**Pump-action ball shooter, sold as a construction kit**

**Who and why**
- For children from eight years up who own VEX IQ construction parts and want a build that does something when it is finished.
- We mould small plastic parts on our own machines, with our own toolroom. The buyer of the kit does the assembly, as we have no line for it.

**Goals**
- Built by hand: no tools, screws, glue or batteries.
- One hand holds the grip and the other works the pump. With the barrel level, each stroke fires one ball.
- Throws a ball 6 m from 1 m above the floor.
- Holds at least six balls, loaded by thumb. They stay in when the toy is tipped, and the child can see how many are left.
- Nothing stays under load when the child lets go.

**Targets and limits**
- 100,000 kits a year.
- At most 420 mm long, 330 mm high and 75 mm wide, at any point of the stroke.
- At most 400 g with six balls.
- Takes a child's full pull of 67 N on the pump.
- Lasts 2,000 shots, indoors.
- Shot energy below 0.08 J.

**Must fit**
- VEX IQ parts: holes on a 12.7 mm pitch, layers of 6.35 mm, holes of 4.2 mm with seats 5.0 mm wide and 1.0 mm deep.

**Cost and tooling**
- A cheap toy: cost matters in every piece.
- Slides in our moulds run only square to the mould.

# The design

## What 6 m and 0.08 J ask of the ball

The two limits nearly meet. A solid polypropylene ball of 24.5 mm weighs 6.9 g. At 0.08 J it leaves at 4.8 m/s and lands about 3 m away at the best angle, even without air drag. So the ball is hollow, with a 1.3 mm wall. It weighs 2.0 g, and 0.08 J gives it 8.9 m/s. With the barrel about 40 degrees up that is 9 m without drag, which leaves some room for drag and little for anything else. Fired level, the ball lands within 8.9 m/s × 0.45 s = 4.0 m.

The other load case is the child's 67 N on the pump. It can act on the rear stop at every stroke, and on the firing parts if a ball sticks.

## Choosing how to throw, pump and store

| Question | Taken | Alternative | Why it loses |
|---|---|---|---|
| What throws the ball | A sprung ring that the ball is pressed through | Plunger with a coil spring | Storing 0.17 J over 40 mm takes only 9 N, but the plunger needs a catch and stays loaded |
| What guides the pump | Two swinging links | Straight slide | An 83 mm stroke plus a 63 mm bearing needs about 146 mm of smooth rail, and still a linkage to the kicker |
| Where the balls wait | Tube bent back by 60 degrees | Straight upright tube | At the same length it reaches about 170 mm above the barrel's axis, so the toy is 340 mm high against 330 |
| Where the ring stores energy | In its rim | In its fingers | See below |

## A ring that snaps shut behind the ball

Four fingers point forward from the ring. Their beads stand 1.6 mm inside the ball's radius. Once the ball's widest part is past, they close behind it and throw it.

The fingers are 8.2 mm long, with the bead's crest 6.6 mm up and a 3.6 mm root. If they did the bending, the strain would be 3 × 3.6 × 1.6 / (2 × 6.6²) = 20%. At 2% strain they would be 0.36 mm thick and store almost nothing. So slots free the ring's 3 mm rim from its two held lugs, and the rim bows instead. At an estimated 54 N a finger, the ring stores 4 × 54 N × 1.6 mm / 2 = 0.17 J. Friction on the beads takes more than half of that, so the ring is acetal with 2% silicone.

On the beads' crest the fingers press square to the ball's way, and 4 × 54 N × 0.1 = 22 N of friction can hold it there if the child stops. Before release the kicker's stiff nose must give way to a sprung one that flicks the ball over the crest; whether it still does so in a ring with more friction, and what it adds to the shot's energy, have to be worked out.

## One kicker throws, feeds and holds back

The kicker turns on a 7.5 mm axle held at both ends by the uprights. Its pump arm is 62.2 mm long and its nose reaches 28.3 mm. Pressing a ball through takes an estimated 39 N on average, so the hand pulls 39 × 28.3 / 62.2 = 18 N.

With the pump forward, the nose is behind the magazine and one ball drops in front of it. On the pull, the nose pushes that ball into the ring while the kicker's arched back holds up the next. The nose lifts the stack 3.8 mm as it passes. The ball size and the gate are set so that a seventh ball still fits.

## The pump and its stops

The links are 50.8 mm long between pins and swing 55 degrees each way, until they meet a connector inside the stock. The kicker turns through 84 degrees.

At the rear stop the pump pushes the links' rear pins about 62 N back and 8 N up, 29 mm below and 42 mm behind the links' pivot. The connector is met 31 mm from that pivot, so it sees (62 × 29 + 8 × 42) / 31 = 69 N. If one link takes it all, its two 1.2 mm rims bear about 14 MPa. That leaves out a sharp 0.8 mm notch in the stretched rim, 1 mm away; before release its stress must be worked out, or the notch moved. If a ball sticks, the kicker's shank sees about 20 MPa beside the hub.

The pull runs 37 mm below the stock's centre line. That bends the stock with 67 × 37 = 2,500 N mm, about 10 MPa in each of its two beams with the direct pull included.

## Frame on the 12.7 mm grid

Two 2 × 14 beams make the stock, with a channel between them for links and kicker. Angle plates set the grip 60 degrees below the stock. Uprights and cheeks carry the breech. Braces tie the uprights back in a triangle of 3, 4 and 5 pitches, so their ends fall on grid holes.

Pins have split legs. A 4.26 mm pad springs in the 4.2 mm hole, and a 4.8 mm bead catches in the far seat. Each leg is solid at the plane of shear. Six idler pins have one tight leg and one 4.0 mm leg that turns.

## Pieces for 100,000 kits

All but the ball are injection moulded.

| Family | Material | Mould and what it asks |
|---|---|---|
| Frame beams, angle plates | ABS | Two plates, parted through a 1.7 mm web; cored from both faces, so no slides |
| Kicker halves | ABS | Two plates; smooth outside, cored on the face where they meet |
| Pump beams, links, grip panels | Clear orange PC | Two plates; PC for parts that are handled and knocked |
| Half tubes, muzzle, elbow, cross plate | Clear orange PC | The balls show through. Tubes are split along the axis, so a core forms the bore; slides form the flange holes |
| Launch ring, gate | Acetal | Two plates; the core rises inside each finger to the bead's crest, so nothing is undercut |
| Connectors | Acetal | Parted through the legs; the grip connector needs a slide |
| Pins, standoffs, axle | Acetal | Many cavities, parted along the axis |
| Balls | PP | Blow moulded |

The elbow's far flange leans 60 degrees, out of reach of a square slide. Its two holes are drilled in a jig, which makes 400,000 holes a year. The same half tube serves barrel and magazine, four to a kit, and two equal elbow halves close on each other.

Nothing is bought in. There are no cables, motors or metal parts.

## Building it and taking it apart

1. Build up stock, grip and hook layer by layer on one side's beams.
2. Hang the links, kicker and pump, then close the stock with its second beam.
3. Add the uprights with the kicker's axle, then braces, connectors and cheeks.
4. Slide in the ring on its two connectors and hold these with capped pins. Snap on the barrel, then the muzzle.
5. Add the cross plate, elbow, magazine tube and gate. Press in the balls.

Every joint is meant to pull apart again by hand. A single-layer leg should go in at about 13 N and come out at about 31 N.

## Check against the brief

| Target | Verdict |
|---|---|
| No tools, screws, glue or batteries | Met; that a child's hands manage the snap forces is to be tested |
| One hand on the grip, one on the pump | Met |
| One ball a stroke, barrel level | To be tested; the magazine slopes 30 degrees |
| 6 m | To be tested with the barrel about 40 degrees up, as the brief sets no angle for the throw; level, it is 4.0 m at most. Raised, estimate 6.4 m at a friction of 0.1, but 5.8 m at 0.12, so friction must be held near 0.1 |
| Six balls, loaded by thumb, seen and held in | Met for room: seven fit. Five show through the clear tubes; whether the lowest is seen between the uprights, the thumb's force and holding when tipped are to be tested |
| Nothing left under load | Missed with a ball stopped on or close to the beads' crest, where friction holds it; elsewhere the ring relaxes. The sprung nose has to cure this |
| 420 × 330 × 75 mm | Met: 373 mm with the pump forward, 299 mm, 65 mm over the pin caps |
| 400 g | To be weighed; estimate 310 g |
| 67 N on the pump | To be tested; beams, links and kicker are at about 20 MPa or less before notches, and ABS yields at about 40 MPa |
| 2,000 shots | To be tested; the ring's fingers and rim are at an estimated 56 MPa, while plain acetal yields at about 65 MPa and silicone lowers that. Fatigue has to be worked out, and the rim reshaped if it falls short |
| Below 0.08 J | Missed in a tight ring; estimate ½ × 2.0 g × (8.8 m/s)² = 0.077 J, but 0.082 J with 0.05 mm more grip, and the sprung nose adds to both; the beads must be trimmed |
| VEX IQ fit | Met as drawn in the beams, plates and connectors: 12.7 mm pitch, 6.35 mm layers, 4.2 mm holes, seats 5.0 × 1.0 mm; the kicker's pump pin is off the pitch, 62.2 mm from its pivot |
| 100,000 a year | Moulding suits the number; press and drilling hours are not costed |
| Cheap | Not costed; 35 different pieces need tools |

The trade-offs, of which the first is still open:

- **Friction decides the shot.** Above about 0.22 the ball does not fire at all. Each 0.05 mm of bead grip is worth about 0.005 J, so the beads are trimmed on first mouldings. Before release they must be trimmed until even the strongest shot, from the tightest and most slippery ring with the sprung nose behind the ball, stays below 0.08 J. That spread has to be measured, and the weaker rings may then fall short of 6 m, unless grip and friction are kept within closer limits. The model still has the kicker's stiff nose and untrimmed beads.
- **Feeding stops as the barrel nears 30 degrees up,** where the magazine lies level. The child loads level, then aims.
- **The second stock beam goes onto eleven legs.** That is about 140 N at once, so it has to be worked on from one end.
- **The elbow's drilled holes** cost labour that a straight tube would not.

design.py (build123d, millimetres) builds the pieces and their assembly, and ends with product, the parts list, where each made piece names the folder of its shop programs. Its other words: bodies: what moves as one, the first standing still; joins: how the copies of a body hold; joints: a tree, each at 0 in the pose drawn; after: joints that move first; holds_by: the pair that keeps a setting, or hand, or load; stops: copies that meet at the end of a range; loops: pins that close a linkage; followers: pushed along until they touch; order: each copy with the way it comes from, and how far; show: about six seconds of the product at work; stands: false if it is held, hung or bolted down; comes_out: pulls right out; slack: loose by nature, but captive; limbs: a latch, tab or flap that bends as part of its piece; yearly: how many are made in a year; spec: the ratings, loads, sizes and flows of such a product; turn: leaves its place by turning. Part 1 of 2:

FILE: design.py
"""Pump-action ball shooter, snapped together from a kit of moulded beams, tubes and pins."""

from functools import cache
from itertools import combinations
from math import acos, asin, atan2, cos, degrees, hypot, radians, sin, tan

from build123d import *


# ---- The grid: every hole, seat and pin mates with VEX IQ parts
PITCH = 12.7
LAYER = PITCH / 2
GAP = 0.25  # play between two layers
THICK = LAYER - GAP
EDGE = 6.2  # from a hole to the rim
HOLE_D = 4.2
SEAT_D, SEAT_H = 5.0, 1.0  # takes a pin's bead or collar
BOSS_D = 7.1
RIB = 1.0
BEAM_WALL = 1.2  # rim and ribs of a beam
WEB = 1.7
WALL = 1.5
NOTCH = 0.8
DRAFT = 1.0
SHUT_DRAFT = 3.0  # of a wall at whose edge the halves of the mould shut on each other
EYE_D = 1.2  # marks the wedge of the angle plate

# ---- Pins and standoffs
# A half leg gives 0.3 at 7 N and 2.7% strain at most; its tip moves 0.37 of the 0.45 that the slit allows.
# A leg goes in at 13 N and comes out at 31 N; one of two layers, or a running one, at 8 and 20 N.
SHANK_D = 4.0  # runs free in a hole
PAD_D = 4.26  # of a tight leg: its halves spring against the hole's wall
COLLAR_D = 4.8  # free in its seat, so that only the sprung pads locate a leg and the pitch of two mouldings may differ
BEAD_D = 4.8
COLLAR_FLAT = SHANK_D / 2  # from a pin's axis: the mark of its gate stands on this flat, 0.5 clear of the seat
END_PLAY = 0.05  # of a running leg, at its collar and at its bead
LEAD_IN, LEAD_OUT = 35, 58  # a bead's ramps, in degrees from the axis
SLIT = 0.9
SLOT = 2.0  # lets the two halves of a leg spring
SOLID = 0.6  # a leg is whole this far to each side of a plane of shear
CAP_D, CAP_H = 6.6, 0.8
STANDOFF_D = 6.3
GROOVE = 2.4
SHORT_STANDOFF = LAYER / 2
AXLE_D, AXLE_BORE = 7.5, 7.8

# ---- Connectors and panels
FOOT_L = 3.0  # round foot under an offset leg
GRIP_CONNECTOR_T = 7.4
PANEL_HOLES = 5
PANEL_CORNER, PANEL_LIP = 5.5, 1.4
PANEL_ROWS = [(0, 0, 0), (0.3, 0.5, 0.13), (0.6, 1.5, 0.33), (0.83, 2.9, 0.55), (1, 5.0, 0.77)]  # share of the rise, end set back, share of the width lost
PANEL_RIB_H = 2.8

# ---- The ball's way
BALL_D = 24.5  # seven, raised by the kicker, fit under the gate's beads
BALL_WALL = 1.3  # 2 g of PP, thick enough that the launch beads leave no dimple
BALL_VENT_D = 2.0  # left by the blowing needle
BALL_SEAM_W, BALL_SEAM_H = 0.3, 0.05
BORE_R = 13.6
TUBE_R = 15.2
TUBE_L = 6 * PITCH
FLANGE_Y = 1.5 * PITCH  # flange holes lie on 38.1 x 12.7
FLANGE_BACK = LAYER - GAP / 2 - SEAT_H  # from the tube's end; the beads catch on this face
EAR_WALL = 1.3
EAR_BLEND = 4.0  # at the edge of the elbow's inner ear
BEAD_ROOM = 1.3  # slot through each ear, behind the flange's hole
GUSSET_W, GUSSET_TOP = 1.4, 11.5
GUSSETS = [(PITCH, 16.0), (18.0, 19.0)]  # ribs from the tube's wall to an ear: place along the tube, reach across it
SEAM_NICK_D = 1.6
FLANGE_CORE_Y = (10.2, 14.7, 16.8)  # corners of a pocket in the flange's face
SEAM_CORE_L = 7.5
WINDOW_START = 9.0  # from the tube's end
STRAP = 6.4  # between two windows
WINDOW_OUT = 10.7
WINDOW_KNEE, WINDOW_TIP = 16.5, 28.5
TRIANGLE_BASE, TRIANGLE_TIP = 11.6, 14.5
WINDOW_CORNER = 0.6
BEND = 60
BEND_R = FLANGE_Y + LAYER / tan(radians(BEND / 2))  # between two straight flanges, which share the inner ear's pin
MUZZLE_L = 3 * PITCH
MUZZLE_EAR_Y = 22.6
VENT_START, VENT_L, VENT_H, VENT_SWEEP = 15.7, 14.5, 11.7, 16
VENT_ROOT_Y = 7.0
GATE_HUB = dict(radius=15.5, blend=3.0)
LAUNCH_HUB = dict(radius=17.0, blend=20.0)
FINGERS = 4
FINGER_R = 13.2  # from the axis to a finger's root
# The launch ring throws the ball 6 m. It is of acetal with 2% silicone, on which the ball slides easily
LAUNCH_FINGER = dict(length=8.2, width=5.0, root=3.6, tip=1.0, lean=0.8, crest=6.6, bead=1.5, grip=1.6)  # root and grip, how far a bead stands inside the ball's radius
GATE_FINGER = dict(length=13.5, width=5.4, root=1.4, tip=0.8, lean=0.4, crest=12.9, bead=0.5, grip=0.6)
BEAD_RAMP, BEAD_LEAD = 35, 35  # below and above a finger's bead, in degrees from the axis
FINGER_BLEND = 1.0  # radius at the back and sides of the root
RING_RIM, RING_END = 3.0, 3.2  # the launch spring, along the ring and at its two ends
RING_CORNER = 4.0  # inside the rim
RING_SLOT = 1.0  # frees the rim from the two lugs that hold the ring
LUG_W = 14.8  # a lug lies between two legs, in open notches on which it draws inward as the rim opens
RING_NECK = 2.0  # joins each lug to the rim
RING_BLEND = 3.0  # from the rim into a finger's foot
FOOT_CORE_R, FOOT_CORE_D, FOOT_CORE_L = 16.0, 2.0, 4.0  # cores each finger's foot from behind: from the axis, across, deep

# ---- Kicker, about its pivot, with the pump drawn back
KICKER_ARM = 62.2
KICKER_ANGLE = 28.8  # of the pump pin, behind plumb
SHANK_ANGLE, SHANK_L, SHANK_W = 19.5, 53.0, 11.5
KICKER_HUB_R = 6.9
KICKER_TIE = 2 * PITCH  # pin that holds the halves together
NOSE_REACH, NOSE_ANGLE, NOSE_R = 28.3, 37, 4.0  # just long enough to push a ball past the beads, so that it hardly lifts the stack
BACK_X, BACK_Z = LAYER, 24.0  # crown of the back, on which the lowest ball lies
THROAT = 11.0  # where the beak leaves the shank
KICKER_BLEND = 4.0
KICKER_CORNER, KICKER_FLOOR_R = 1.0, 0.8  # radii in the coring: between two walls, and at their feet

# ---- Holes in a row of each beam
STOCK_HOLES, POST_HOLES, FOREGRIP_HOLES, CHEEK_HOLES = 14, 9, 6, 4
BRACE_HOLES, PUMP_HOLES, LINK_HOLES = 6, 16, 5
RAKE = 60  # of the grip, below the stock


def polar(length, angle):
    return Vector(length * cos(radians(angle)), length * sin(radians(angle)))


def heading(way):
    return degrees(atan2(way.Y, way.X))


def drafted(sketch, start, end, angle=DRAFT):
    """The sketch, drawn at height start, narrowing toward height end."""
    base = Plane((0, 0, start), z_dir=(0, 0, end - start))
    with BuildPart() as body:
        extrude(Pos(0, 0, start) * sketch, abs(end - start), dir=base.z_dir)
        draft([face for face in body.faces() if abs(face.normal_at().Z) < 0.5], base, angle)
    return body.part


def bars(lines, width):
    """A strip of that width along each line."""
    with BuildSketch() as strips:
        add([Pos((a + b) / 2) * Rot(0, 0, heading(b - a)) * Face.make_rect((b - a).length, width) for a, b in lines])
    return strips.sketch


def cone(diameter, start, end):
    """A boss of that diameter at height end, on a wider foot at height start."""
    with BuildSketch() as foot:
        Circle(diameter / 2 + abs(end - start) * tan(radians(DRAFT)))
    return drafted(foot.sketch, start, end)


@cache
def pin_hole(seats=(-1, 1)):
    """The room of a hole through one layer, centred on z = 0, with a seat at each face."""
    with BuildPart() as room:
        Cylinder(HOLE_D / 2, LAYER + 1)
        with Locations(*[(0, 0, side * THICK / 2) for side in seats]):
            Cylinder(SEAT_D / 2, 2 * SEAT_H)
    return room.part


# ---------------------------------------------------------------- Beams
def ribbed_beam(outline, holes, centres, notches):
    """A beam cored from both faces. Ribs join neighbouring holes, and run diagonally to centre holes and notches."""
    nodes = [*centres, *(notch.position for notch in notches)]
    ribs = [(a, b) for a, b in combinations(holes, 2) if (a - b).length < 1.01 * PITCH]
    ribs += [(a, b) for a in holes for b in nodes if (a - b).length < 0.72 * PITCH]
    with BuildSketch() as pockets:
        add(outline)
        offset(amount=-BEAM_WALL, kind=Kind.INTERSECTION)
        add(bars(ribs, BEAM_WALL), mode=Mode.SUBTRACT)
        with Locations(*holes, *centres):
            Circle(BOSS_D / 2, mode=Mode.SUBTRACT)
        with Locations(*notches):
            Circle(NOTCH + BEAM_WALL, mode=Mode.SUBTRACT)
    cores = [face for face in pockets.faces() if face.area > 2.5]
    with BuildSketch() as nicks:
        with Locations(*notches):
            RegularPolygon(NOTCH, 4)
    with BuildPart() as beam:
        add([drafted(outline, 0, side * THICK / 2) for side in (-1, 1)])
        extrude(nicks.sketch, THICK, both=True, mode=Mode.SUBTRACT)
        extrude([Pos(0, 0, z) * face for face in cores for z in (WEB / 2, -WEB / 2 - THICK)], THICK, dir=(0, 0, 1), mode=Mode.SUBTRACT)
        with Locations(*holes, *centres):
            add(pin_hole(), mode=Mode.SUBTRACT)
    return beam.part


def notches_along(path):
    """A notch between each two holes, in the rim to the right of the path."""
    return [Pos((a + b) / 2 + polar(EDGE, heading(b - a) - 90)) * Rot(0, 0, heading(b - a)) for a, b in zip(path, path[1:])]


def row(count, start=Vector(), angle=0):
    return [start + polar(k * PITCH, angle) for k in range(count)]


def narrow_beam(holes, corners, centres=()):
    with BuildSketch() as outline:
        for a, b in zip(corners, corners[1:]):
            with Locations((a + b) / 2):
                SlotCenterToCenter((b - a).length, 2 * EDGE, rotation=heading(b - a))
    return ribbed_beam(outline.sketch, holes, centres, notches_along(holes) + notches_along(holes[::-1]))


def straight_beam(count):
    """One row along x from the origin; an even count has one more hole in the middle."""
    holes = row(count)
    return narrow_beam(holes, [holes[0], holes[-1]], [] if count % 2 else [holes[-1] / 2])


def bent_beam(angle):
    """Two arms of three holes that share the corner hole at the origin."""
    holes = row(3, angle=180)[::-1] + row(3, angle=angle)[1:]
    return narrow_beam(holes, holes[::2])


def wide_beam(count):
    """Two rows along x, with centre holes between them; the origin lies between the first two holes."""
    low, high = row(count, Vector(0, -LAYER)), row(count, Vector(0, LAYER))
    with BuildSketch() as outline:
        with Locations(((count - 1) * LAYER, 0)):
            RectangleRounded((count - 1) * PITCH + 2 * EDGE, PITCH + 2 * EDGE, EDGE)
    return ribbed_beam(outline.sketch, low + high, row(count - 1, Vector(LAYER, 0)), notches_along(low + high[::-1] + low[:1]))


def make_stock_beam():
    return wide_beam(STOCK_HOLES)


def make_post_beam():
    return wide_beam(POST_HOLES)


def make_foregrip_beam():
    return wide_beam(FOREGRIP_HOLES)


def make_cheek():
    return wide_beam(CHEEK_HOLES)


def make_brace():
    return straight_beam(BRACE_HOLES)


def make_pump_beam():
    return straight_beam(PUMP_HOLES)


def make_link():
    return straight_beam(LINK_HOLES)


def make_heel_beam():
    return bent_beam(90 - RAKE)


def make_hook_beam():
    return bent_beam(RAKE)


def make_angle_plate():
    """Two rows that bend about the inner corner hole, at the origin."""
    inner = row(3, angle=90)[::-1] + row(3, angle=RAKE - 90)[1:]
    upper, lower = row(3, polar(PITCH, 180), 90)[::-1], row(3, polar(PITCH, 180 + RAKE), RAKE - 90)
    centres = row(2, Vector(-LAYER, LAYER), 90) + row(2, lower[0] / 2 + polar(LAYER, RAKE - 90), RAKE - 90)
    eye = polar(0.6 * PITCH, 180 + RAKE / 2)
    with BuildSketch() as outline:
        with BuildLine():
            Polyline(lower[0], lower[2], inner[4], inner[2], inner[0], upper[0], upper[2])
            RadiusArc(upper[2], lower[0], -PITCH)
        make_face()
        offset(amount=EDGE)
    notches = notches_along(lower + inner[::-1] + upper) + [Pos(polar(PITCH + EDGE, heading(eye))) * Rot(0, 0, heading(eye))]
    with BuildPart() as plate:
        add(ribbed_beam(outline.sketch, inner + upper + lower, centres, notches))
        with Locations(eye):
            Cylinder(EYE_D / 2, LAYER, mode=Mode.SUBTRACT)
    return plate.part


# ---------------------------------------------------------------- Pins, standoffs, connectors
COLLAR = GAP / 2 + SEAT_H  # from the boundary between two layers to the floor of a seat
BARB = (BEAD_D - HOLE_D) / 2


def turned(profile):
    """A solid of revolution about x, from its radii along x."""
    with BuildPart() as solid:
        with BuildSketch():
            Polygon((profile[0][0], 0), (profile[-1][0], 0), *profile[::-1], align=None)
        revolve(axis=Axis.X)
    return solid.part


def bead(catch, tip):
    """Two halves, each as round as the shank, so that they pass the hole freely when sprung together; the open bead is a little oval."""
    radius, rise = SHANK_D / 2, 1 / tan(radians(LEAD_OUT))
    crest, nose = catch + BARB * rise, tip - 1.5 * BARB / tan(radians(LEAD_IN))
    half = turned([(crest - 2 * BARB * rise, radius - 2 * BARB), (crest, radius), (nose, radius), (tip, radius - 1.5 * BARB)])
    return [Pos(0, side * (BEAD_D - SHANK_D) / 2) * half for side in (-1, 1)]


def pad(start, end):
    """A length of the leg that presses on the hole's wall, with a ramp before and behind."""
    low = PAD_D / 2 - BARB
    return turned([(start - SOLID, low), (start, PAD_D / 2), (end, PAD_D / 2), (end + SOLID, low)])


@cache
def leg(layers=1, tight=True):
    """A leg along x from the boundary between two layers. It is split in its last layer, and its bead catches in that layer's far seat.
    In a layer before that it has a closed slot and no bead. A tight leg has a pad in each hole."""
    last, play = (layers - 1) * LAYER, 0 if tight else END_PLAY
    collar, catch, tip = COLLAR_D / 2, last + LAYER - COLLAR + play, last + LAYER - GAP / 2
    with BuildPart() as split_leg:
        add(turned([(-GAP, collar), (COLLAR - play, collar), (COLLAR - play, SHANK_D / 2), (catch, SHANK_D / 2)]))
        add(bead(catch, tip))
        if tight:
            add(pad(last + COLLAR, catch))
        if layers > 1:
            add(pad(2 * COLLAR, LAYER - 2 * COLLAR))
        with BuildSketch():
            with Locations(*[(k * LAYER + LAYER / 2, 0) for k in range(layers)]):
                SlotOverall(LAYER - 2 * SOLID, SLOT)
            with Locations((last + LAYER / 2, 0)):
                Rectangle(LAYER, SLIT, align=(Align.MIN, Align.CENTER))
        extrude(amount=BEAD_D, both=True, mode=Mode.SUBTRACT)
    return split_leg.part


def collar_flat():
    """What the flat takes off the top of a pin's collar."""
    with BuildPart() as cut:
        with Locations((0, 0, COLLAR_FLAT)):
            Box(LAYER, COLLAR_D, COLLAR_D, align=(Align.CENTER, Align.CENTER, Align.MIN))
    return cut.part


def pin(first, second):
    """The collar lies at the origin; so many layers toward -x and toward +x."""
    with BuildPart() as both_legs:
        add(leg(first), rotation=(0, 180, 0))
        add(leg(second))
        add(collar_flat(), mode=Mode.SUBTRACT)
    return both_legs.part


def make_short_pin():
    return pin(1, 1)


def make_middle_pin():
    return pin(2, 1)


def make_long_pin():
    return pin(2, 2)


def make_idler_pin():
    """A tight leg toward +x, and one toward -x on which a link or the kicker turns."""
    with BuildPart() as idler:
        add(leg(tight=False), rotation=(0, 180, 0))
        add(leg(1))
        add(collar_flat(), mode=Mode.SUBTRACT)
    return idler.part


def make_capped_pin():
    with BuildPart() as capped:
        with Locations((GAP / 2 - CAP_H / 2, 0)):
            Cylinder(CAP_D / 2, CAP_H, rotation=(0, 90, 0))
        fillet(capped.faces().sort_by(Axis.X)[0].edges(), CAP_H / 4)
        add(leg(2))
    return capped.part


def standoff(length, diameter=STANDOFF_D):
    """A grooved spacer along x with a leg at each end."""
    with BuildPart() as spacer:
        Cylinder(diameter / 2, length, rotation=(0, 90, 0))
        with PolarLocations(length / 2, 2):
            add(leg(1))
        with BuildSketch(Plane.XY.offset(WEB / 2), Plane.XY.offset(-WEB / 2 - LAYER)):
            RectangleRounded(length - 2 * RIB, GROOVE, RIB / 2)
        extrude(amount=LAYER, mode=Mode.SUBTRACT)
    return spacer.part


def make_short_standoff():
    return standoff(SHORT_STANDOFF)


def make_orange_standoff():
    return standoff(LAYER)


def make_long_standoff():
    return standoff(PITCH)


def make_kicker_axle():
    """It spans the uprights, and the kicker turns on its body."""
    return standoff(2 * PITCH, AXLE_D)


def tray(length, width, holes, parting, thick=THICK):
    """A connector's body, centred on the origin: smooth on top, cored from below, drafted from the parting."""
    with BuildSketch() as outline:
        RectangleRounded(length, width, RIB / 2)
    with BuildSketch() as pocket:
        RectangleRounded(length - 2 * WALL, width - 2 * WALL, RIB / 2)
    floor = thick / 2 - WEB
    with BuildPart() as body:
        add([drafted(outline.sketch, parting, z) for z in (-thick / 2, thick / 2) if z < 0 or z > parting])
        add(drafted(pocket.sketch, -thick / 2, floor), mode=Mode.SUBTRACT)
        if holes:
            with Locations(*holes):
                add(cone(BOSS_D, floor, -thick / 2))
                add(pin_hole(), mode=Mode.SUBTRACT)
    return body.part


def leg_pairs(length, ends, height=0):
    """Where two legs a pitch apart leave each end of a connector."""
    return [Rot(0, 0, end) * Pos(length / 2, y, height) for end in ends for y in (-LAYER, LAYER)]


def offset_connector(length, holes, ends, running=()):
    """Its legs lie level with its smooth face, each on a round foot; they are tight, but for those at a running end."""
    with BuildPart() as connector:
        add(tray(length - GAP, PITCH + 2 * EDGE, holes, LAYER / 2))
        for end in ends:
            with Locations(*leg_pairs(length, [end], LAYER / 2)):
                with Locations((-GAP / 2 - FOOT_L / 2, 0)):
                    Cylinder(THICK / 2, FOOT_L, rotation=(0, 90, 0))
                add(leg(tight=end not in running))
        with Locations(*holes):
            add(pin_hole(), mode=Mode.SUBTRACT)
    return connector.part


def make_stock_connector():
    with BuildPart() as connector:
        add(tray(PITCH - GAP, PITCH + 2 * EDGE, [(0, y) for y in (-LAYER, 0, LAYER)], 0))
        with Locations(*leg_pairs(PITCH, (0, 180))):
            add(leg(1))
    return connector.part


def make_magazine_connector():
    return offset_connector(3 * LAYER, [(-LAYER / 2, -LAYER), (-LAYER / 2, LAYER), (LAYER / 2, 0)], (0,))


def make_barrel_connector():
    return offset_connector(3 * LAYER, [(LAYER / 2, -LAYER), (LAYER / 2, LAYER), (-LAYER / 2, 0)], (0, 180), [180])  # the launch ring slides on the rear legs


def make_foot_connector():
    with BuildPart() as connector:
        add(offset_connector(2 * PITCH, [(0, y) for y in (-LAYER, 0, LAYER)], (0, 180)))
        with BuildSketch():
            with GridLocations(0, PITCH + 2 * EDGE, 1, 2):
                RegularPolygon(NOTCH, 4)
        extrude(amount=LAYER, both=True, mode=Mode.SUBTRACT)
    return connector.part


def make_foregrip_connector():
    """A leg into each pump beam and each foregrip beam."""
    with BuildPart() as connector:
        add(tray(PITCH - GAP, PITCH - GAP, [(0, 0)], 0))
        with PolarLocations(LAYER, 4):
            add(leg(1))
    return connector.part


def make_grip_connector():
    """Legs for both panels and one grip beam, and a socket for the other beam's pin."""
    half = GRIP_CONNECTOR_T / 2
    with BuildSketch() as socket:
        with Locations((0, -GAP / 2 - SEAT_H)):
            Rectangle(GRIP_CONNECTOR_T, THICK - SEAT_H - WALL / 2, align=(Align.CENTER, Align.MAX))
    with BuildPart() as connector:
        add(tray(2 * PITCH - GAP, PITCH - GAP, [], 0, GRIP_CONNECTOR_T))
        add(drafted(socket.sketch, half - WEB, -half))
        with Locations((0, -LAYER / 2)):
            add(pin_hole(), rotation=(90, 0, 0), mode=Mode.SUBTRACT)
        with Locations(Pos(PITCH, 0), Pos(-PITCH, 0) * Rot(0, 0, 180), Pos(0, LAYER) * Rot(0, 0, 90)):
            add(leg(1))
    return connector.part


def panel_crown(inset=0.0):
    """The grip panel's outer body, or the room under a wall of that thickness."""
    length, width, corner = PANEL_HOLES * PITCH + 2 * (EDGE - inset), PITCH + 2 * (EDGE - inset), PANEL_CORNER - inset
    lip = -THICK / 2 + PANEL_LIP - inset / 3
    with BuildPart() as crown:
        for rise, back, lost in PANEL_ROWS:
            with BuildSketch(Plane.XY.offset(lip + rise * (THICK / 2 - inset - lip))):
                RectangleRounded(length - 2 * back, width * (1 - lost), corner * (1 - 0.75 * lost))
        loft()
        extrude(crown.faces().sort_by(Axis.Z)[0], lip + THICK / 2)
    return crown.part


def make_grip_panel():
    """A smooth crown over a row of holes, ribbed inside."""
    holes = row(PANEL_HOLES, Vector(-(PANEL_HOLES - 1) * LAYER, 0))
    ceiling = THICK / 2 - WALL
    ribs = bars([(hole - polar(PITCH + WALL, angle), hole + polar(PITCH + WALL, angle)) for hole in holes for angle in (55, 125)], RIB)
    with BuildPart() as room:
        add(panel_crown(WALL))
        extrude(Pos(0, 0, ceiling - PANEL_RIB_H) * ribs, THICK, dir=(0, 0, 1), mode=Mode.SUBTRACT)
        with Locations(*holes):
            add(cone(BOSS_D, THICK / 2, -THICK / 2), mode=Mode.SUBTRACT)
    with BuildPart() as panel:
        add(panel_crown())
        add(room.part, mode=Mode.SUBTRACT)
        with Locations(*holes):
            add(pin_hole(), mode=Mode.SUBTRACT)
    return panel.part


# ---------------------------------------------------------------- Tubes: axis along x, seam at z = 0
SEAM = GAP / 2
EAR_TOP = LAYER - COLLAR  # the beads catch on this face


def flange():
    """Half of the four-hole flange, at x = 0. Its back lies where a beam has the floor of its far seat."""
    with BuildSketch() as plan:
        with Locations((FLANGE_BACK + (LAYER - SEAM) * tan(radians(DRAFT)), 0)):
            Rectangle(LAYER, 2 * (FLANGE_Y + EDGE), align=(Align.MAX, Align.CENTER))
    with BuildPart() as half_flange:
        add(drafted(plan.sketch, SEAM, LAYER + EDGE))
        fillet(half_flange.faces().sort_by(Axis.Z)[-1].edges().filter_by(Axis.X), EDGE)
    return half_flange.part


def ear_plan(side, reach=PITCH + EDGE, out=FLANGE_Y + EDGE, corner=EDGE):
    with BuildSketch() as plan:
        with Locations((LAYER / 2, side * LAYER)):
            Rectangle(reach - LAYER / 2, out - LAYER, align=(Align.MIN, Align.MIN if side > 0 else Align.MAX))
        fillet(plan.vertices().group_by(Axis.X)[-1].sort_by(Axis.Y)[-1 if side > 0 else 0], corner)
    return plan.sketch


def ear_pockets(side, **sizes):
    """The coring round the ear's boss, open toward the seam."""
    with BuildSketch() as pockets:
        add(ear_plan(side, **sizes))
        offset(amount=-EAR_WALL)
        with Locations((FLANGE_BACK + BEAD_ROOM + EAR_WALL, side * (FLANGE_Y - BOSS_D / 2))):
            Rectangle(2 * PITCH, PITCH, align=(Align.MIN, Align.MIN if side > 0 else Align.MAX), mode=Mode.INTERSECT)
        with Locations((PITCH, side * (FLANGE_Y - LAYER / 2))):
            SlotCenterToCenter(LAYER, BOSS_D, rotation=90, mode=Mode.SUBTRACT)
    return [drafted(face, SEAM, EAR_TOP - WEB) for face in pockets.faces()]


def ear(side, **sizes):
    """The block behind the flange that takes the pin which closes the seam."""
    with BuildPart() as block:
        add(drafted(ear_plan(side, **sizes), SEAM, EAR_TOP))
        add(ear_pockets(side, **sizes), mode=Mode.SUBTRACT)
    return block.part


def gusset(side, x, reach):
    """An arched rib from the top of an ear to the edge of a window."""
    toe, top = (side * reach, EAR_TOP), (side * (WINDOW_OUT - GAP), GUSSET_TOP)
    with BuildSketch(Plane.YZ) as profile:
        with BuildLine():
            Polyline(top, (side * LAYER, GUSSET_TOP), (side * LAYER, EAR_TOP), toe)
            RadiusArc(toe, top, -side * TUBE_R)
        make_face()
    with BuildSketch() as plan:
        with Locations((x, 0)):
            Rectangle(GUSSET_W, 2 * (FLANGE_Y + EDGE))
    with BuildPart() as rib:
        add(drafted(plan.sketch, EAR_TOP, TUBE_R))
        extrude(profile.sketch, 2 * PITCH, dir=(1, 0, 0), mode=Mode.INTERSECT)
    return rib.part


def gussets(sides=(-1, 1)):
    return [gusset(side, x, reach) for side in sides for x, reach in GUSSETS]


def seam_nick(side):
    """A notch in the seam of the tube's wall, at x = 0."""
    with BuildPart() as nick:
        with Locations((0, side * (BORE_R + TUBE_R) / 2)):
            Cylinder(SEAM_NICK_D / 2, 2 * WALL, rotation=(90, 0, 0))
    return nick.part


def ear_holes(x, sides=(-1, 1)):
    return [Pos(x, side * FLANGE_Y, LAYER / 2) * pin_hole((-1,)) for side in sides]


def flange_cores():
    """The pockets in the flange's face, between the bore and each hole."""
    top = LAYER + EDGE - EAR_WALL
    with BuildSketch() as pockets:
        Polygon((FLANGE_CORE_Y[0], top), (FLANGE_CORE_Y[1], LAYER - RIB), (FLANGE_CORE_Y[2], top), align=None)
        fillet(pockets.vertices(), WINDOW_CORNER + GAP)
        mirror(about=Plane.YZ)
    return [Plane.YZ * drafted(face, 0, FLANGE_BACK - EAR_WALL) for face in pockets.faces()]


def flange_holes():
    """The two closed round holes of a half flange, each with a seat for the pin's collar."""
    with BuildPart() as holes:
        with Locations(*[Pos(0, side * FLANGE_Y, LAYER) * Rot(0, 90, 0) for side in (-1, 1)]):
            for diameter, depth in ((HOLE_D, FLANGE_BACK + GAP), (SEAT_D, COLLAR)):
                Cylinder(diameter / 2, depth, align=(Align.CENTER, Align.CENTER, Align.MIN))
    return holes.part.solids()


def bead_rooms():
    """A slot through each ear, in which the bead of the flange's pin opens."""
    with BuildSketch() as slots:
        with Locations(*[(FLANGE_BACK, side * FLANGE_Y) for side in (-1, 1)]):
            Rectangle(BEAD_ROOM, SEAT_D + GAP, align=(Align.MIN, Align.CENTER))
    return [drafted(face, LAYER, 0) for face in slots.faces()]


def seam_cores():
    """The pockets in the flange's seam face, under each hole."""
    with BuildSketch() as pockets:
        with Locations(*[((GAP / 2 + FLANGE_BACK) / 2, side * (FLANGE_Y + RIB)) for side in (-1, 1)]):
            RectangleRounded(FLANGE_BACK - GAP / 2 - 2 * EAR_WALL, SEAM_CORE_L, RIB)
    return [drafted(face, 0, LAYER - HOLE_D / 2 - EAR_WALL) for face in pockets.faces()]


def tube_end(ears):
    """Flange and ears, before the flange's holes."""
    with BuildPart() as end:
        add([flange(), *ears])
        add([*bead_rooms(), *seam_cores()], mode=Mode.SUBTRACT)
        split(bisect_by=Plane.YZ.offset(GAP / 2))
    return end.part


def straight_end(ears):
    """The end of a straight tube, where a slide forms pockets and holes."""
    with BuildPart() as end:
        add(tube_end(ears))
        add([*flange_cores(), *flange_holes()], mode=Mode.SUBTRACT)
    return end.part


def half_round(radius):
    """The tube's section above the seam."""
    with BuildSketch() as section:
        Circle(radius)
        split(bisect_by=Plane.ZX.offset(SEAM))
    return section.sketch


def window_cuts(outlines):
    """The cavity's steel that makes these windows."""
    return [drafted(face, TUBE_R + 1, LAYER + 1) for face in outlines.faces()]


def make_half_tube():
    middle = TUBE_L / 2
    with BuildSketch() as windows:
        Polygon((middle - TRIANGLE_TIP, 0), (middle - STRAP / 2, -TRIANGLE_BASE / 2), (middle - STRAP / 2, TRIANGLE_BASE / 2), align=None)
        Polygon((WINDOW_START, STRAP / 2), (WINDOW_KNEE, STRAP / 2), (WINDOW_TIP, WINDOW_OUT), (WINDOW_START, WINDOW_OUT), align=None)
        mirror(about=Plane.XZ)
        fillet(windows.vertices(), WINDOW_CORNER)
    with BuildPart() as half:
        add(straight_end([ear(-1), ear(1), *gussets()]))
        extrude(Plane.YZ.offset(GAP / 2) * half_round(TUBE_R), middle - GAP / 2)
        extrude(Plane.YZ * half_round(BORE_R), middle, mode=Mode.SUBTRACT)
        add(window_cuts(windows.sketch) + ear_holes(PITCH), mode=Mode.SUBTRACT)
        mirror(about=Plane.YZ.offset(middle))
        add([Pos(middle, 0) * seam_nick(side) for side in (-1, 1)], mode=Mode.SUBTRACT)
    return half.part


BEND_AXIS = Axis((LAYER, BEND_R, 0), (0, 0, 1))
ELBOW_END = Pos(LAYER, BEND_R) * Rot(0, 0, BEND) * Pos(LAYER, -BEND_R)
ELBOW_BACK = ELBOW_END * Rot(0, 0, 180)  # from the far flange into the elbow
ELBOW_MIDDLE = Pos(LAYER, BEND_R) * Rot(0, 0, BEND / 2) * Pos(0, -BEND_R)
ELBOW_FACE = Plane((GAP / 2, 0, 0), z_dir=(1, 0, -tan(radians(DRAFT))))  # of the near flange
MITRE = Plane(BEND_AXIS.position, z_dir=polar(1, BEND / 2))
INNER_EAR = dict(side=1, reach=2 * PITCH)  # it runs from flange to flange
MUZZLE_EAR = dict(reach=VENT_START + VENT_L / 2, out=MUZZLE_EAR_Y, corner=WALL + RIB)


def elbow_run(radius):
    """A round bar along the elbow's centre line."""
    with BuildPart() as run:
        with BuildSketch(Plane.YZ.offset(LAYER)):
            Circle(radius)
        revolve(axis=BEND_AXIS, revolution_arc=BEND)
        extrude(run.faces().filter_by(GeomType.PLANE), THICK + GAP / 2)
    return run.part


def elbow_moulding():
    """It starts along x at the origin and bends toward +y; the far flange has no holes yet."""
    near = Plane.YZ.offset(WINDOW_START)
    notch = ELBOW_MIDDLE * Pos(0, FLANGE_Y + EDGE, EAR_TOP / 2)
    with BuildSketch() as windows:
        with Locations(BEND_AXIS.position):
            for radius, mode in ((WINDOW_OUT, Mode.ADD), (STRAP / 2, Mode.SUBTRACT), (-STRAP / 2, Mode.ADD), (-WINDOW_OUT, Mode.SUBTRACT)):
                Circle(BEND_R + radius, mode=mode)
        split(bisect_by=near)
        split(bisect_by=Plane(ELBOW_BACK * near.location))
        fillet(windows.vertices(), WINDOW_CORNER)
    with BuildPart() as half:
        add(tube_end([ear(-1), ear(**INNER_EAR), *gussets([-1])]))
        split(bisect_by=MITRE, keep=Keep.BOTTOM)
        mirror(about=MITRE)
        fillet(half.edges().sort_by_distance(notch.position)[0], EAR_BLEND)
        add(elbow_run(TUBE_R))
        add(elbow_run(BORE_R), mode=Mode.SUBTRACT)
        for plane in (Plane.XY.offset(SEAM), ELBOW_FACE, Plane(ELBOW_BACK * ELBOW_FACE.location)):
            split(bisect_by=plane)
        add([*window_cuts(windows.sketch), *flange_holes(), *ear_holes(PITCH), ELBOW_MIDDLE * seam_nick(-1)], mode=Mode.SUBTRACT)
        add(ELBOW_END * ear_holes(-PITCH, [-1])[0], mode=Mode.SUBTRACT)
    return half.part


def make_elbow_half():
    """Turned over, it is its own partner."""
    with BuildPart() as half:
        add(elbow_moulding())
        add([ELBOW_BACK * hole for hole in flange_holes()], mode=Mode.SUBTRACT)
    return half.part


def vent(side, wall=0.0):
    """One swept side vent of the muzzle; with wall, the room inside it, whose sides lean further, for the mould shuts at their edges"""
    out = FLANGE_Y + EDGE + 2 * wall
    start, length = VENT_START + wall, VENT_L - 2 * wall
    back = [(FLANGE_Y + EDGE - y) * tan(radians(VENT_SWEEP)) for y in (VENT_ROOT_Y, out)]
    corners = [(start + back[0], side * VENT_ROOT_Y), (start + length + back[0], side * VENT_ROOT_Y), (start + length + back[1], side * out), (start + back[1], side * out)]
    with BuildSketch() as plan:
        Polygon(*corners[::side], align=None)
    with BuildPart() as duct:
        add(drafted(plan.sketch, SEAM, VENT_H - wall, SHUT_DRAFT if wall else DRAFT))
        fillet(duct.faces().sort_by(Axis.Z)[-1].edges().sort_by(SortBy.LENGTH)[2:], WALL - 0.6 * wall)
    return duct.part


def make_muzzle_half():
    with BuildPart() as half:
        add(straight_end([ear(side, **MUZZLE_EAR) for side in (-1, 1)]))
        extrude(Plane.YZ.offset(GAP / 2) * half_round(TUBE_R), MUZZLE_L)
        add([vent(side) for side in (-1, 1)])
        extrude(Plane.YZ * half_round(BORE_R), MUZZLE_L + 1, mode=Mode.SUBTRACT)
        add([vent(side, WALL) for side in (-1, 1)] + ear_holes(PITCH), mode=Mode.SUBTRACT)
        split(bisect_by=Plane((MUZZLE_L, 0, 0), z_dir=(-1, 0, -tan(radians(DRAFT)))))
    return half.part


# ---------------------------------------------------------------- Plates with the ball's opening
FLANGE_HOLES = [Vector(x, y) for x in (-FLANGE_Y, FLANGE_Y) for y in (-LAYER, LAYER)]
CROSS_HOLES = FLANGE_HOLES + [Vector(hole.Y, hole.X) for hole in FLANGE_HOLES]


def cored_plate(outline, holes, opening):
    """One layer thick and centred on z = 0: smooth on top, cored from below."""
    with BuildSketch() as pocket:
        add(outline)
        offset(amount=-EAR_WALL)
    floor = THICK / 2 - WEB
    with BuildPart() as plate:
        add(drafted(outline, -THICK / 2, THICK / 2))
        add(drafted(pocket.sketch, -THICK / 2, floor), mode=Mode.SUBTRACT)
        add(cone(2 * TUBE_R, floor, -THICK / 2))
        with Locations(*holes):
            add(cone(BOSS_D, floor, -THICK / 2))
            add(pin_hole(), mode=Mode.SUBTRACT)
        add(opening, mode=Mode.SUBTRACT)
    return plate.part


def make_cross_plate():
    """Turns the flange's hole pattern through a right angle."""
    with BuildSketch() as outline:
        for angle in (0, 90):
            RectangleRounded(2 * (FLANGE_Y + EDGE), PITCH + 2 * EDGE, EDGE, rotation=angle)
        fillet([v for v in outline.vertices() if hypot(v.X, v.Y) < FLANGE_Y], RIB)
    with BuildPart() as plate:
        add(cored_plate(outline.sketch, CROSS_HOLES, cone(2 * BORE_R, -THICK / 2, THICK / 2)))
        with BuildSketch():
            with PolarLocations(FLANGE_Y + EDGE, 4):
                RegularPolygon(NOTCH, 4)
        extrude(amount=LAYER, both=True, mode=Mode.SUBTRACT)
    return plate.part


def ring_outline(radius, blend):
    with BuildSketch() as outline:
        RectangleRounded(2 * (FLANGE_Y + EDGE), PITCH + 2 * EDGE, EDGE)
        Circle(radius)
        fillet([v for v in outline.vertices() if abs(hypot(v.X, v.Y) - radius) < 0.01 and abs(v.X) > 1], blend)
    return outline.sketch


def finger_feet(width, margin=0.0):
    """The strips of the plate that the four fingers stand on, with a margin round them."""
    with BuildSketch() as feet:
        with PolarLocations(FINGER_R - margin, FINGERS, 180 / FINGERS):
            Rectangle(PITCH, width + 2 * (FINGER_BLEND + margin), align=(Align.MIN, Align.CENTER))
    return feet.sketch


def through_plate(opening):
    """The room of an opening that the core forms: as drawn on top, wider below."""
    return drafted(opening, THICK / 2, -THICK / 2, -DRAFT)


def finger(length, width, root, tip, lean, crest, bead, grip):
    """It stands on the plate at +x, tapers from a blended root, and has a round bead across its inner face.
    The mould shuts along its sides, so they lean further than a plain wall"""
    face, centre, slope = FINGER_R - lean, Vector(BALL_D / 2 - grip + bead, crest), radians(BEAD_RAMP)
    under = centre + polar(bead, 180 + BEAD_RAMP)
    knee = Vector(face, under.Y - (face - under.X) / tan(slope))
    over = centre + polar(bead, 180 - BEAD_LEAD)
    top = Vector(over.X + (length - over.Y) * tan(radians(BEAD_LEAD)), length)
    heel = Vector(FINGER_R + root, 0)
    with BuildSketch(Plane.XZ) as side_view:
        with BuildLine():
            Polyline(over, top, (face + tip, length), heel, heel + (2 * FINGER_BLEND, 0), heel + (2 * FINGER_BLEND, -1), (FINGER_R, -1), (FINGER_R, 0), knee, under)
            RadiusArc(under, over, bead)
        make_face()
        for corner, radius in ((heel, FINGER_BLEND), (knee, 2 * FINGER_BLEND)):
            fillet(side_view.vertices().sort_by_distance(corner)[0], radius)
    with BuildSketch(Plane.YZ) as front_view:
        Trapezoid(width, length + 1, 90 - SHUT_DRAFT, align=(Align.CENTER, Align.MIN))
        Rectangle(2 * width, 1, align=(Align.CENTER, Align.MAX))
        fillet([v for v in front_view.vertices() if abs(v.Y) < 0.01 and abs(v.X) < width * 0.6], FINGER_BLEND)
    with BuildPart() as blade:
        extrude(side_view.sketch, width, both=True)
        extrude(front_view.sketch, FLANGE_Y + EDGE, dir=(1, 0, 0), mode=Mode.INTERSECT)
        split(bisect_by=Plane.XY)
    return Pos(0, 0, THICK / 2) * blade.part


def finger_ring(plate, outline, sizes):
    """The plate with four fingers, whose beads stand closer than a ball is wide."""
    with BuildPart() as ring:
        with PolarLocations(0, FINGERS, 180 / FINGERS):
            add(finger(**sizes))
        add(drafted(outline, -THICK / 2, 2 * PITCH), mode=Mode.INTERSECT)
        add(plate)
    return ring.part


def launch_window():
    """The ball's opening, and the four slots that run from it round the lugs."""
    end, inner = FLANGE_Y + EDGE - RING_END, LAYER + EDGE - RING_RIM
    with BuildSketch() as window:
        RectangleRounded(2 * end, 2 * inner, RING_CORNER)
        Circle(BORE_R)
        add(finger_feet(LAUNCH_FINGER["width"]), mode=Mode.SUBTRACT)
        fillet([v for v in window.vertices() if abs(abs(v.Y) - inner) < 0.01 and PITCH < abs(v.X) < end - RING_CORNER - GAP], RING_BLEND)
        add(launch_lugs(), mode=Mode.SUBTRACT)
        with GridLocations(2 * (end - RING_SLOT), 0, 2, 1):
            Rectangle(3 * RING_SLOT, RING_NECK + 2 * RING_SLOT, mode=Mode.SUBTRACT)
            with GridLocations(0, RING_NECK + 2 * RING_SLOT, 1, 2):
                Circle(RING_SLOT)
    return window.sketch


def launch_lugs():
    """What lies inside the slots: one side of the ball's opening each, and a tongue between two legs, whose beads catch behind it."""
    with BuildSketch() as lugs:
        Rectangle(2 * (FLANGE_Y + EDGE - RING_END - 2 * RING_SLOT), LUG_W)
        Circle(BORE_R, mode=Mode.SUBTRACT)
        add(finger_feet(LAUNCH_FINGER["width"], RING_SLOT), mode=Mode.SUBTRACT)
        with GridLocations(2 * FLANGE_Y + LAYER, PITCH, 2, 2):
            SlotCenterToCenter(LAYER, HOLE_D, mode=Mode.SUBTRACT)
    return lugs.sketch


def foot_core():
    """The room of the round-ended pin that cores a finger's foot."""
    with BuildPart() as room:
        add(cone(FOOT_CORE_D, -THICK / 2, FOOT_CORE_L - THICK / 2))
        fillet(room.faces().sort_by(Axis.Z)[-1].edges(), FOOT_CORE_D / 3)
    return room.part


def make_launch_ring():
    """Only its lugs are pinned. The rim is the spring: it bows and twists, and the upper and the lower pair of fingers part like two jaws."""
    outline = ring_outline(**LAUNCH_HUB)
    with BuildSketch() as seats:  # one wide seat for both notches of a lug
        add(launch_lugs())
        Rectangle(2 * FLANGE_Y - SEAT_D - RIB, 2 * FLANGE_Y, mode=Mode.SUBTRACT)
    with BuildPart() as plate:
        add(drafted(outline, -THICK / 2, THICK / 2))
        add(through_plate(launch_window()), mode=Mode.SUBTRACT)
        extrude([Pos(0, 0, side * THICK / 2) * face for side in (-1, 1) for face in seats.faces()], SEAT_H, both=True, mode=Mode.SUBTRACT)
        with PolarLocations(FOOT_CORE_R, FINGERS, 180 / FINGERS):
            add(foot_core(), mode=Mode.SUBTRACT)
    return finger_ring(plate.part, outline, LAUNCH_FINGER)


def gate_window():
    with BuildSketch() as window:
        Circle(BORE_R)
        add(finger_feet(GATE_FINGER["width"]), mode=Mode.SUBTRACT)
    return window.sketch


def make_gate():
    outline = ring_outline(**GATE_HUB)
    with BuildPart() as gate:
        add(finger_ring(cored_plate(outline, FLANGE_HOLES, through_plate(gate_window())), outline, GATE_FINGER))
        with BuildSketch():
            with PolarLocations(FLANGE_Y + EDGE, 2):
                RegularPolygon(NOTCH, 4)
        extrude(amount=LAYER, both=True, mode=Mode.SUBTRACT)
    return gate.part


# ---------------------------------------------------------------- Kicker and ball
KICKER_FOOT = polar(KICKER_ARM, -90 - KICKER_ANGLE)
KICKER_HOLES = [polar(KICKER_TIE, -90 - SHANK_ANGLE), KICKER_FOOT]
NOSE = polar(NOSE_REACH - NOSE_R, NOSE_ANGLE)

def kicker_outline():
    """Foot, shank, and the beak that throws one ball while its arched back holds up the next."""
    up, ahead = polar(1, 90 - SHANK_ANGLE), polar(SHANK_W / 2, -SHANK_ANGLE)
    elbow, throat, crown = -up * SHANK_L, up * THROAT + ahead, Vector(BACK_X, BACK_Z)
    nape, fall = up * ((BACK_Z + ahead.Y) / up.Y) - ahead, crown - NOSE - Vector(0, NOSE_R)
    brow = NOSE + polar(NOSE_R, 2 * heading(fall) - 270)
    chin = NOSE + polar(NOSE_R, heading(NOSE - throat) - 90 - degrees(asin(NOSE_R / (NOSE - throat).length)))
    with BuildSketch() as outline:
        with BuildLine():
            Polyline(crown, nape, -ahead, ahead, throat, chin)
            RadiusArc(chin, brow, -NOSE_R)
            TangentArc(crown, brow, tangent=(1, 0))
        make_face()
        for corner in (nape, throat):
            fillet(outline.vertices().sort_by_distance(corner)[0], KICKER_BLEND)
        for a, b in ((Vector(), elbow), (elbow, KICKER_FOOT)):
            with Locations((a + b) / 2):
                SlotCenterToCenter((b - a).length, SHANK_W, rotation=heading(b - a))
        Circle(KICKER_HUB_R)
    return outline.sketch


def kicker_pockets():
    """The coring between the hub and the two bosses, which join the walls; all its corners are round."""
    with BuildSketch() as plan:
        add(kicker_outline())
        offset(amount=-EAR_WALL - KICKER_CORNER)
        Circle(KICKER_HUB_R - EAR_WALL / 2 + KICKER_CORNER, mode=Mode.SUBTRACT)
        with Locations(*KICKER_HOLES):
            Circle(BOSS_D / 2 + KICKER_CORNER, mode=Mode.SUBTRACT)
        offset(amount=KICKER_CORNER)
    with BuildPart() as pockets:
        add([drafted(face, -THICK / 2, THICK / 2 - WEB) for face in plan.faces()])
        fillet(pockets.edges().group_by(Axis.Z)[-1], KICKER_FLOOR_R)
    return pockets.part


def make_kicker_right():
    """Smooth outside, cored on the face that meets the other half."""
    with BuildPart() as half:
        add(drafted(kicker_outline(), -THICK / 2, THICK / 2))
        add(kicker_pockets(), mode=Mode.SUBTRACT)
        with Locations(*KICKER_HOLES):
            add(pin_hole(), mode=Mode.SUBTRACT)
        add([cone(AXLE_BORE, side * THICK / 2, 0) for side in (-1, 1)], mode=Mode.SUBTRACT)
    return half.part


def make_kicker_left():
    with BuildPart() as half:
        mirror(make_kicker_right(), about=Plane.XY)
    return half.part


def make_ball():
    with BuildPart() as ball:
        Sphere(BALL_D / 2)
        Sphere(BALL_D / 2 - BALL_WALL, mode=Mode.SUBTRACT)
        Cylinder(BALL_VENT_D / 2, BALL_D, align=(Align.CENTER, Align.CENTER, Align.MIN), mode=Mode.SUBTRACT)
        with BuildSketch():  # the mould's seam
            with Locations((0, BALL_D / 2 - BALL_SEAM_H)):
                Rectangle(BALL_SEAM_W, BALL_WALL, align=(Align.CENTER, Align.MIN))
        revolve(axis=Axis.X, mode=Mode.SUBTRACT)
    return ball.part


# ---------------------------------------------------------------- Where things are
# Places are (x, z) in the shooter's side view: x along the barrel, the origin under the magazine.
# Layers count from the middle toward the left side; the right side's are negative.
INNER, STOCK, POST, SPACE, CHEEK = 0.5, 1.5, 2.5, 3.5, 4.5
RIGHT, LEFT = SIDES = (-1, 1)
CELL = [Vector(x, z) for x in (-LAYER, LAYER) for z in (-LAYER, LAYER)]  # the four holes round a centre hole

STOCK_FRONT = Vector(0, -3 * PITCH)
STOCK_REAR = STOCK_FRONT - Vector((STOCK_HOLES - 2) * PITCH, 0)
STOCK_CONNECTORS = [STOCK_FRONT - Vector(k * PITCH, 0) for k in (2.5, 7.5, 10.5)]
POST_FOOT = Vector(0, LAYER - (POST_HOLES - 1) * PITCH)
BRACE_TOP, BRACE_FOOT = Vector(-LAYER, -LAYER), Vector(-LAYER - 4 * PITCH, -LAYER - 3 * PITCH)  # a 3-4-5 triangle
GRIP_CORNER = STOCK_REAR + Vector(LAYER, -3 * LAYER)
GRIP_DOWN, GRIP_AHEAD = polar(PITCH, 180 + RAKE), polar(PITCH, RAKE - 90)


def on_grip(rows, ahead=0.0):
    return GRIP_CORNER + GRIP_AHEAD * (1.5 + ahead) + GRIP_DOWN * rows


GRIP_CONNECTORS = [on_grip(2.5), on_grip(5.5)]
HEEL = on_grip(POST_HOLES - 1, 1.5)
HOOK = HEEL + Vector(3 * PITCH, 0)

KICKER_PIVOT = Vector(-LAYER, -3 * LAYER)
LINK_PIVOT = (STOCK_CONNECTORS[0] + STOCK_CONNECTORS[1]) / 2
LINK_L, PUMP_SPAN = (LINK_HOLES - 1) * PITCH, 5 * PITCH


def meeting(a, to_a, b, to_b):
    """The point at those distances from a and b, to the right of the line from a to b."""
    span = (b - a).length
    return a + polar(to_a, heading(b - a) - degrees(acos((to_a**2 + span**2 - to_b**2) / (2 * to_a * span))))


PUMP_PIN = KICKER_PIVOT + KICKER_FOOT
REAR_PIN = meeting(LINK_PIVOT, LINK_L, PUMP_PIN, PUMP_SPAN)
PUMP_ANGLE = heading(PUMP_PIN - REAR_PIN)


def on_pump(hole, up=0.0):
    return REAR_PIN + polar(hole * PITCH, PUMP_ANGLE) + polar(up, PUMP_ANGLE + 90)


FOREGRIP = PUMP_HOLES - 3  # the pump beam's hole in the middle of the foregrip


def link_turn(side):
    """How far the links swing until they meet the stock connector ahead (1) or behind (-1)."""
    corner = Vector(STOCK_CONNECTORS[0].X - LINK_PIVOT.X - THICK / 2, -LAYER - EDGE)
    swing = 90 + heading(corner) - degrees(asin(EDGE / corner.length))
    return side * swing - 90 - heading(REAR_PIN - LINK_PIVOT)


FIRED, LOADED = round(link_turn(-1), 1), round(link_turn(1), 1)

# It rests on its hook and on the nose of the foregrip.
FOREGRIP_TOE = on_pump(FOREGRIP + (FOREGRIP_HOLES - 1) / 2 + EDGE / PITCH, -PITCH + GAP / 2)
TILT = heading(FOREGRIP_TOE - HOOK) + degrees(asin(EDGE / (FOREGRIP_TOE - HOOK).length))
SHOOTER = Pos(0, 0, -FOREGRIP_TOE.dot(polar(1, 90 + TILT))) * Rot(0, TILT, 0)


def flat(spot, layer=0.0, angle=0.0):
    """A beam that lies in that layer, its top toward the right side."""
    return SHOOTER * Pos(spot.X, layer * LAYER, spot.Y) * Rot(90, 0, 0) * Rot(0, 0, angle)


def across(spot, boundary=0.0, side=RIGHT):
    """A pin whose collar lies between two layers; its +x points to that side."""
    return flat(spot, boundary, 45) * Rot(0, 90 * side, 0)


def crosswise(spot, angle):
    """A connector between the two sides: x across the shooter, its top toward that angle."""
    return flat(spot, 0, angle) * Rot(0, 90, 0)


def point(place, x=0.0, y=0.0, z=0.0):
    return [round(v, 3) for v in (place * Pos(x, y, z)).position]


def way(place, x=0.0, y=0.0, z=0.0):
    return [round(v, 4) for v in (place * Pos(x, y, z)).position - place.position]


# Tube frames: x along the ball's way, the first half above z = 0.
BREECH_L = 3 * PITCH
BARREL = SHOOTER * Pos(BREECH_L, 0, 0)
MUZZLE = BARREL * Pos(TUBE_L, 0, 0)
ELBOW_FOOT = 2 * PITCH + SHORT_STANDOFF
ELBOW = flat(Vector(0, ELBOW_FOOT), 0, 90)
MAGAZINE = ELBOW * ELBOW_END * Pos(SHORT_STANDOFF, 0, 0)
OVER = Rot(180, 0, 0)
RING = SHOOTER * Pos(PITCH + LAYER / 2, 0, 0) * Rot(0, 90, 0) * Rot(0, 0, 90)
GATE = MAGAZINE * Pos(TUBE_L + LAYER / 2, 0, 0) * Rot(0, 90, 0) * Rot(0, 0, 90)


def in_flange(tube, x):
    """The four pins of a flange, each with the half it sits in (0 or 1)."""
    return [(tube * Pos(x, hole.X, hole.Y) * Rot(45, 0, 0), int(hole.Y < 0)) for hole in FLANGE_HOLES]


def in_ear(tube, x, side):
    return tube * Pos(x, side * FLANGE_Y, 0) * Rot(0, 0, 45) * Rot(0, 90, 0)


KICKER = ["Kicker right-1", "Kicker left-1"]


def two(name, first=1):
    return [f"{name}-{first}", f"{name}-{first + 1}"]


def sided(name, side, first=1):
    return (KICKER if name == "Kicker" else two(name, first))[side == LEFT]


UPRIGHT, GRIP = 1, 3  # first copies of the post beam
LOADED_HOLES = [  # the hands' forces pass here, so each side has a short pin with its solid collar in the plane of shear
    *[(STOCK_REAR + hole, "Angle plate", "Stock beam", 1) for hole in CELL],
    *[(on_grip(k, ahead), "Angle plate", "Post beam", GRIP) for k in (0, 1) for ahead in (-0.5, 0.5)],
]

# Each pin or standoff: its place, then the copies that it snaps into; the first of them gets it first.
SHORT_PINS = [
    *[(across(STOCK_FRONT + hole, side * (STOCK + 0.5)), sided("Stock beam", side), sided("Post beam", side, UPRIGHT)) for side in SIDES for hole in CELL],
    *[(across(spot, -1), f"Grip connector-{k}", sided("Post beam", RIGHT, GRIP)) for k, spot in enumerate(GRIP_CONNECTORS, 1)],
    *[(across(on_pump(FOREGRIP + k), side * (STOCK + 0.5)), sided("Pump beam", side), sided("Grip panel", side, 3)) for side in SIDES for k in (-2, 2)],
    *[(across(spot, side * (INNER + 0.5)), sided(inner, side), sided(outer, side, first)) for side in SIDES for spot, inner, outer, first in LOADED_HOLES],
    (across(KICKER_PIVOT + KICKER_HOLES[0]), "Kicker left-1", "Kicker right-1"),
    *[(in_ear(tube, x, side), *two("Half tube", first)) for tube, first in ((BARREL, 1), (MAGAZINE, 3)) for x in (PITCH, TUBE_L - PITCH) for side in SIDES],
    *[(in_ear(MUZZLE, PITCH, side), *two("Muzzle half")) for side in SIDES],
    *[(place, *two("Elbow half")) for place in (in_ear(ELBOW, PITCH, -1), in_ear(ELBOW, PITCH, 1), in_ear(ELBOW * ELBOW_END, -PITCH, -1))],
    *[(place, two("Muzzle half")[half], two("Half tube")[half]) for place, half in in_flange(MUZZLE, 0)],
    *[(place, "Gate-1", two("Half tube", 3)[half]) for place, half in in_flange(MAGAZINE, TUBE_L)],
]
MIDDLE_PINS = [
    (across(hole, side * (POST + 0.5), -side), sided("Post beam", side, UPRIGHT), sided("Brace" if hole == BRACE_TOP else "Magazine connector", side), sided("Cheek", side))
    for side in SIDES for hole in (BRACE_TOP, Vector(-LAYER, LAYER), Vector(LAYER, LAYER))
]
LONG_PINS = [
    *[(across(on_grip(POST_HOLES - 1, ahead)), *two("Heel beam")[::-1], *two("Post beam", GRIP)) for ahead in (-0.5, 0.5)],
    *[(across(spot), *two("Heel beam")[::-1], *two("Hook beam")) for spot in row(3, HEEL)[1:]],
]
PIVOTS = [(LINK_PIVOT, "Stock beam", "Link"), (REAR_PIN, "Link", "Pump beam"), (PUMP_PIN, "Kicker", "Pump beam")]  # the tight leg points outward
IDLER_PINS = [(across(spot, side * (INNER + 0.5), side), sided(first, side), sided(second, side)) for spot, first, second in PIVOTS for side in SIDES]
CAPPED_PINS = [
    (across(hole, side * (CHEEK + 0.5), -side), sided("Cheek", side), sided("Barrel connector", side))
    for side in SIDES for hole in (Vector(5 * LAYER, LAYER), Vector(5 * LAYER, -LAYER), Vector(4 * LAYER, 0))
]
ORANGE_STANDOFFS = [
    *[(across(BRACE_FOOT, side * POST), sided("Stock beam", side), sided("Brace", side)) for side in SIDES],
    *[(across(Vector(LAYER, -LAYER), side * SPACE), sided("Post beam", side, UPRIGHT), sided("Cheek", side)) for side in SIDES],
]
SHORT_STANDOFFS = [
    *[(place, "Cross plate-1", two("Elbow half")[half]) for place, half in in_flange(ELBOW, -SHORT_STANDOFF / 2)],
    *[(place, two("Half tube", 3)[half], two("Elbow half")[half]) for place, half in in_flange(MAGAZINE, -SHORT_STANDOFF / 2)],
]
LONG_STANDOFFS = [(across(HOOK + polar(2 * PITCH, RAKE)), *two("Hook beam")[::-1])]
FASTENERS = {"Short pin": SHORT_PINS, "Middle pin": MIDDLE_PINS, "Long pin": LONG_PINS, "Idler pin": IDLER_PINS, "Capped pin": CAPPED_PINS,
             "Orange standoff": ORANGE_STANDOFFS, "Short standoff": SHORT_STANDOFFS, "Long standoff": LONG_STANDOFFS}
FIRST_LAYERS = {"Middle pin": two("Brace") + two("Magazine connector"), "Long pin": two("Heel beam"), "Capped pin": two("Cheek")}  # of a two-layer leg: gripped by its pad, not by a bead

# The stack of balls: the first lies on the kicker's back, two in the elbow, three on the tube's lower wall. A seventh fits in the gate.
BALL_PLAY = 0.05
BALL_STEP, BALL_SAG = BALL_D + BALL_PLAY, BORE_R - BALL_D / 2 - 2 * BALL_PLAY
BEND_CENTRE = Vector(-BEND_R, ELBOW_FOOT + LAYER)
MAGAZINE_UP = polar(1, 90 + BEND)
BALLS = [Vector(0, KICKER_PIVOT.Y + BACK_Z + BALL_D / 2 + BALL_PLAY)]
for _ in range(2):
    BALLS.append(meeting(BALLS[-1], BALL_STEP, BEND_CENTRE, BEND_R + BALL_SAG / 2))
for _ in range(3):
    drop = BEND_R - BALL_SAG - (BALLS[-1] - BEND_CENTRE).dot(polar(1, BEND))
    BALLS.append(BALLS[-1] + polar(drop, BEND) + MAGAZINE_UP * (BALL_STEP**2 - drop**2) ** 0.5)
LIFT = 3.8  # the kicker's nose raises the stack as it passes under it; a seventh ball then just meets the gate's beads, and rolls back
MOUTH = BREECH_L + TUBE_L + MUZZLE_L
DROP_CENTRE = Vector(MOUTH, BALLS[0].Y / 2)  # of the flat arc along which the first ball drops into the breech
CHAMBERED, LIFTED = (round(degrees(drop / DROP_CENTRE.X), 1) for drop in (BALLS[0].Y, -LIFT))
FLIGHT = MOUTH + 4 * BALL_D
FALL_CENTRES = [Vector(-55.7, 29.5), BEND_CENTRE]  # of the arcs that the second and third ball roll along

if __name__ == "__main__":
    stock_beam, post_beam, foregrip_beam, cheek = make_stock_beam(), make_post_beam(), make_foregrip_beam(), make_cheek()
    brace, pump_beam, link = make_brace(), make_pump_beam(), make_link()
    angle_plate, heel_beam, hook_beam = make_angle_plate(), make_heel_beam(), make_hook_beam()
    stock_connector, grip_connector, foregrip_connector = make_stock_connector(), make_grip_connector(), make_foregrip_connector()
    magazine_connector, barrel_connector, grip_panel = make_magazine_connector(), make_barrel_connector(), make_grip_panel()
    half_tube, elbow_half, muzzle_half, ball = make_half_tube(), make_elbow_half(), make_muzzle_half(), make_ball()
    short_pin, middle_pin, long_pin, capped_pin = make_short_pin(), make_middle_pin(), make_long_pin(), make_capped_pin()
    idler_pin, short_standoff, orange_standoff = make_idler_pin(), make_short_standoff(), make_orange_standoff()
    assembly = Compound(children=[
        *[flat(STOCK_REAR - Vector(LAYER, 0), side * STOCK) * stock_beam for side in SIDES],  # Stock beam
        *[crosswise(spot, 180) * stock_connector for spot in STOCK_CONNECTORS],  # Stock connector
        *[flat(POST_FOOT, side * POST, 90) * post_beam for side in SIDES],  # Post beam
        *[flat(on_grip(0), side * STOCK, 180 + RAKE) * post_beam for side in SIDES],  # Post beam
        crosswise(POST_FOOT - Vector(0, LAYER / 2), 90) * make_foot_connector(),  # Foot connector-1
        *[flat(GRIP_CORNER, side * INNER) * angle_plate for side in SIDES],  # Angle plate
        *[crosswise(spot, 180 + RAKE) * Rot(0, 0, -90) * grip_connector for spot in GRIP_CONNECTORS],  # Grip connector
        *[crosswise(on_grip(4.5, ahead * 1.25), RAKE - 90 * ahead) * Rot(0, 0, 90) * grip_panel for ahead in (-1, 1)],  # Grip panel
        *[flat(HEEL, side * INNER, RAKE - 90) * heel_beam for side in SIDES],  # Heel beam
        *[flat(HOOK, side * STOCK) * hook_beam for side in SIDES],  # Hook beam
        *[flat(BRACE_FOOT, side * SPACE, heading(BRACE_TOP - BRACE_FOOT)) * brace for side in SIDES],  # Brace
        *[flat(Vector(-LAYER, 0), side * CHEEK) * cheek for side in SIDES],  # Cheek
        *[flat(Vector(0, 1.5 * LAYER), side * SPACE, 90) * Rot(90 - 90 * side, 0, 0) * magazine_connector for side in SIDES],  # Magazine connector
        *[flat(Vector(4.5 * LAYER, 0), side * SPACE) * Rot(90 - 90 * side, 0, 0) * barrel_connector for side in SIDES],  # Barrel connector
        RING * make_launch_ring(),  # Launch ring-1
        *[tube * turn * half_tube for tube in (BARREL, MAGAZINE) for turn in (Rot(), OVER)],  # Half tube
        *[MUZZLE * turn * muzzle_half for turn in (Rot(), OVER)],  # Muzzle half
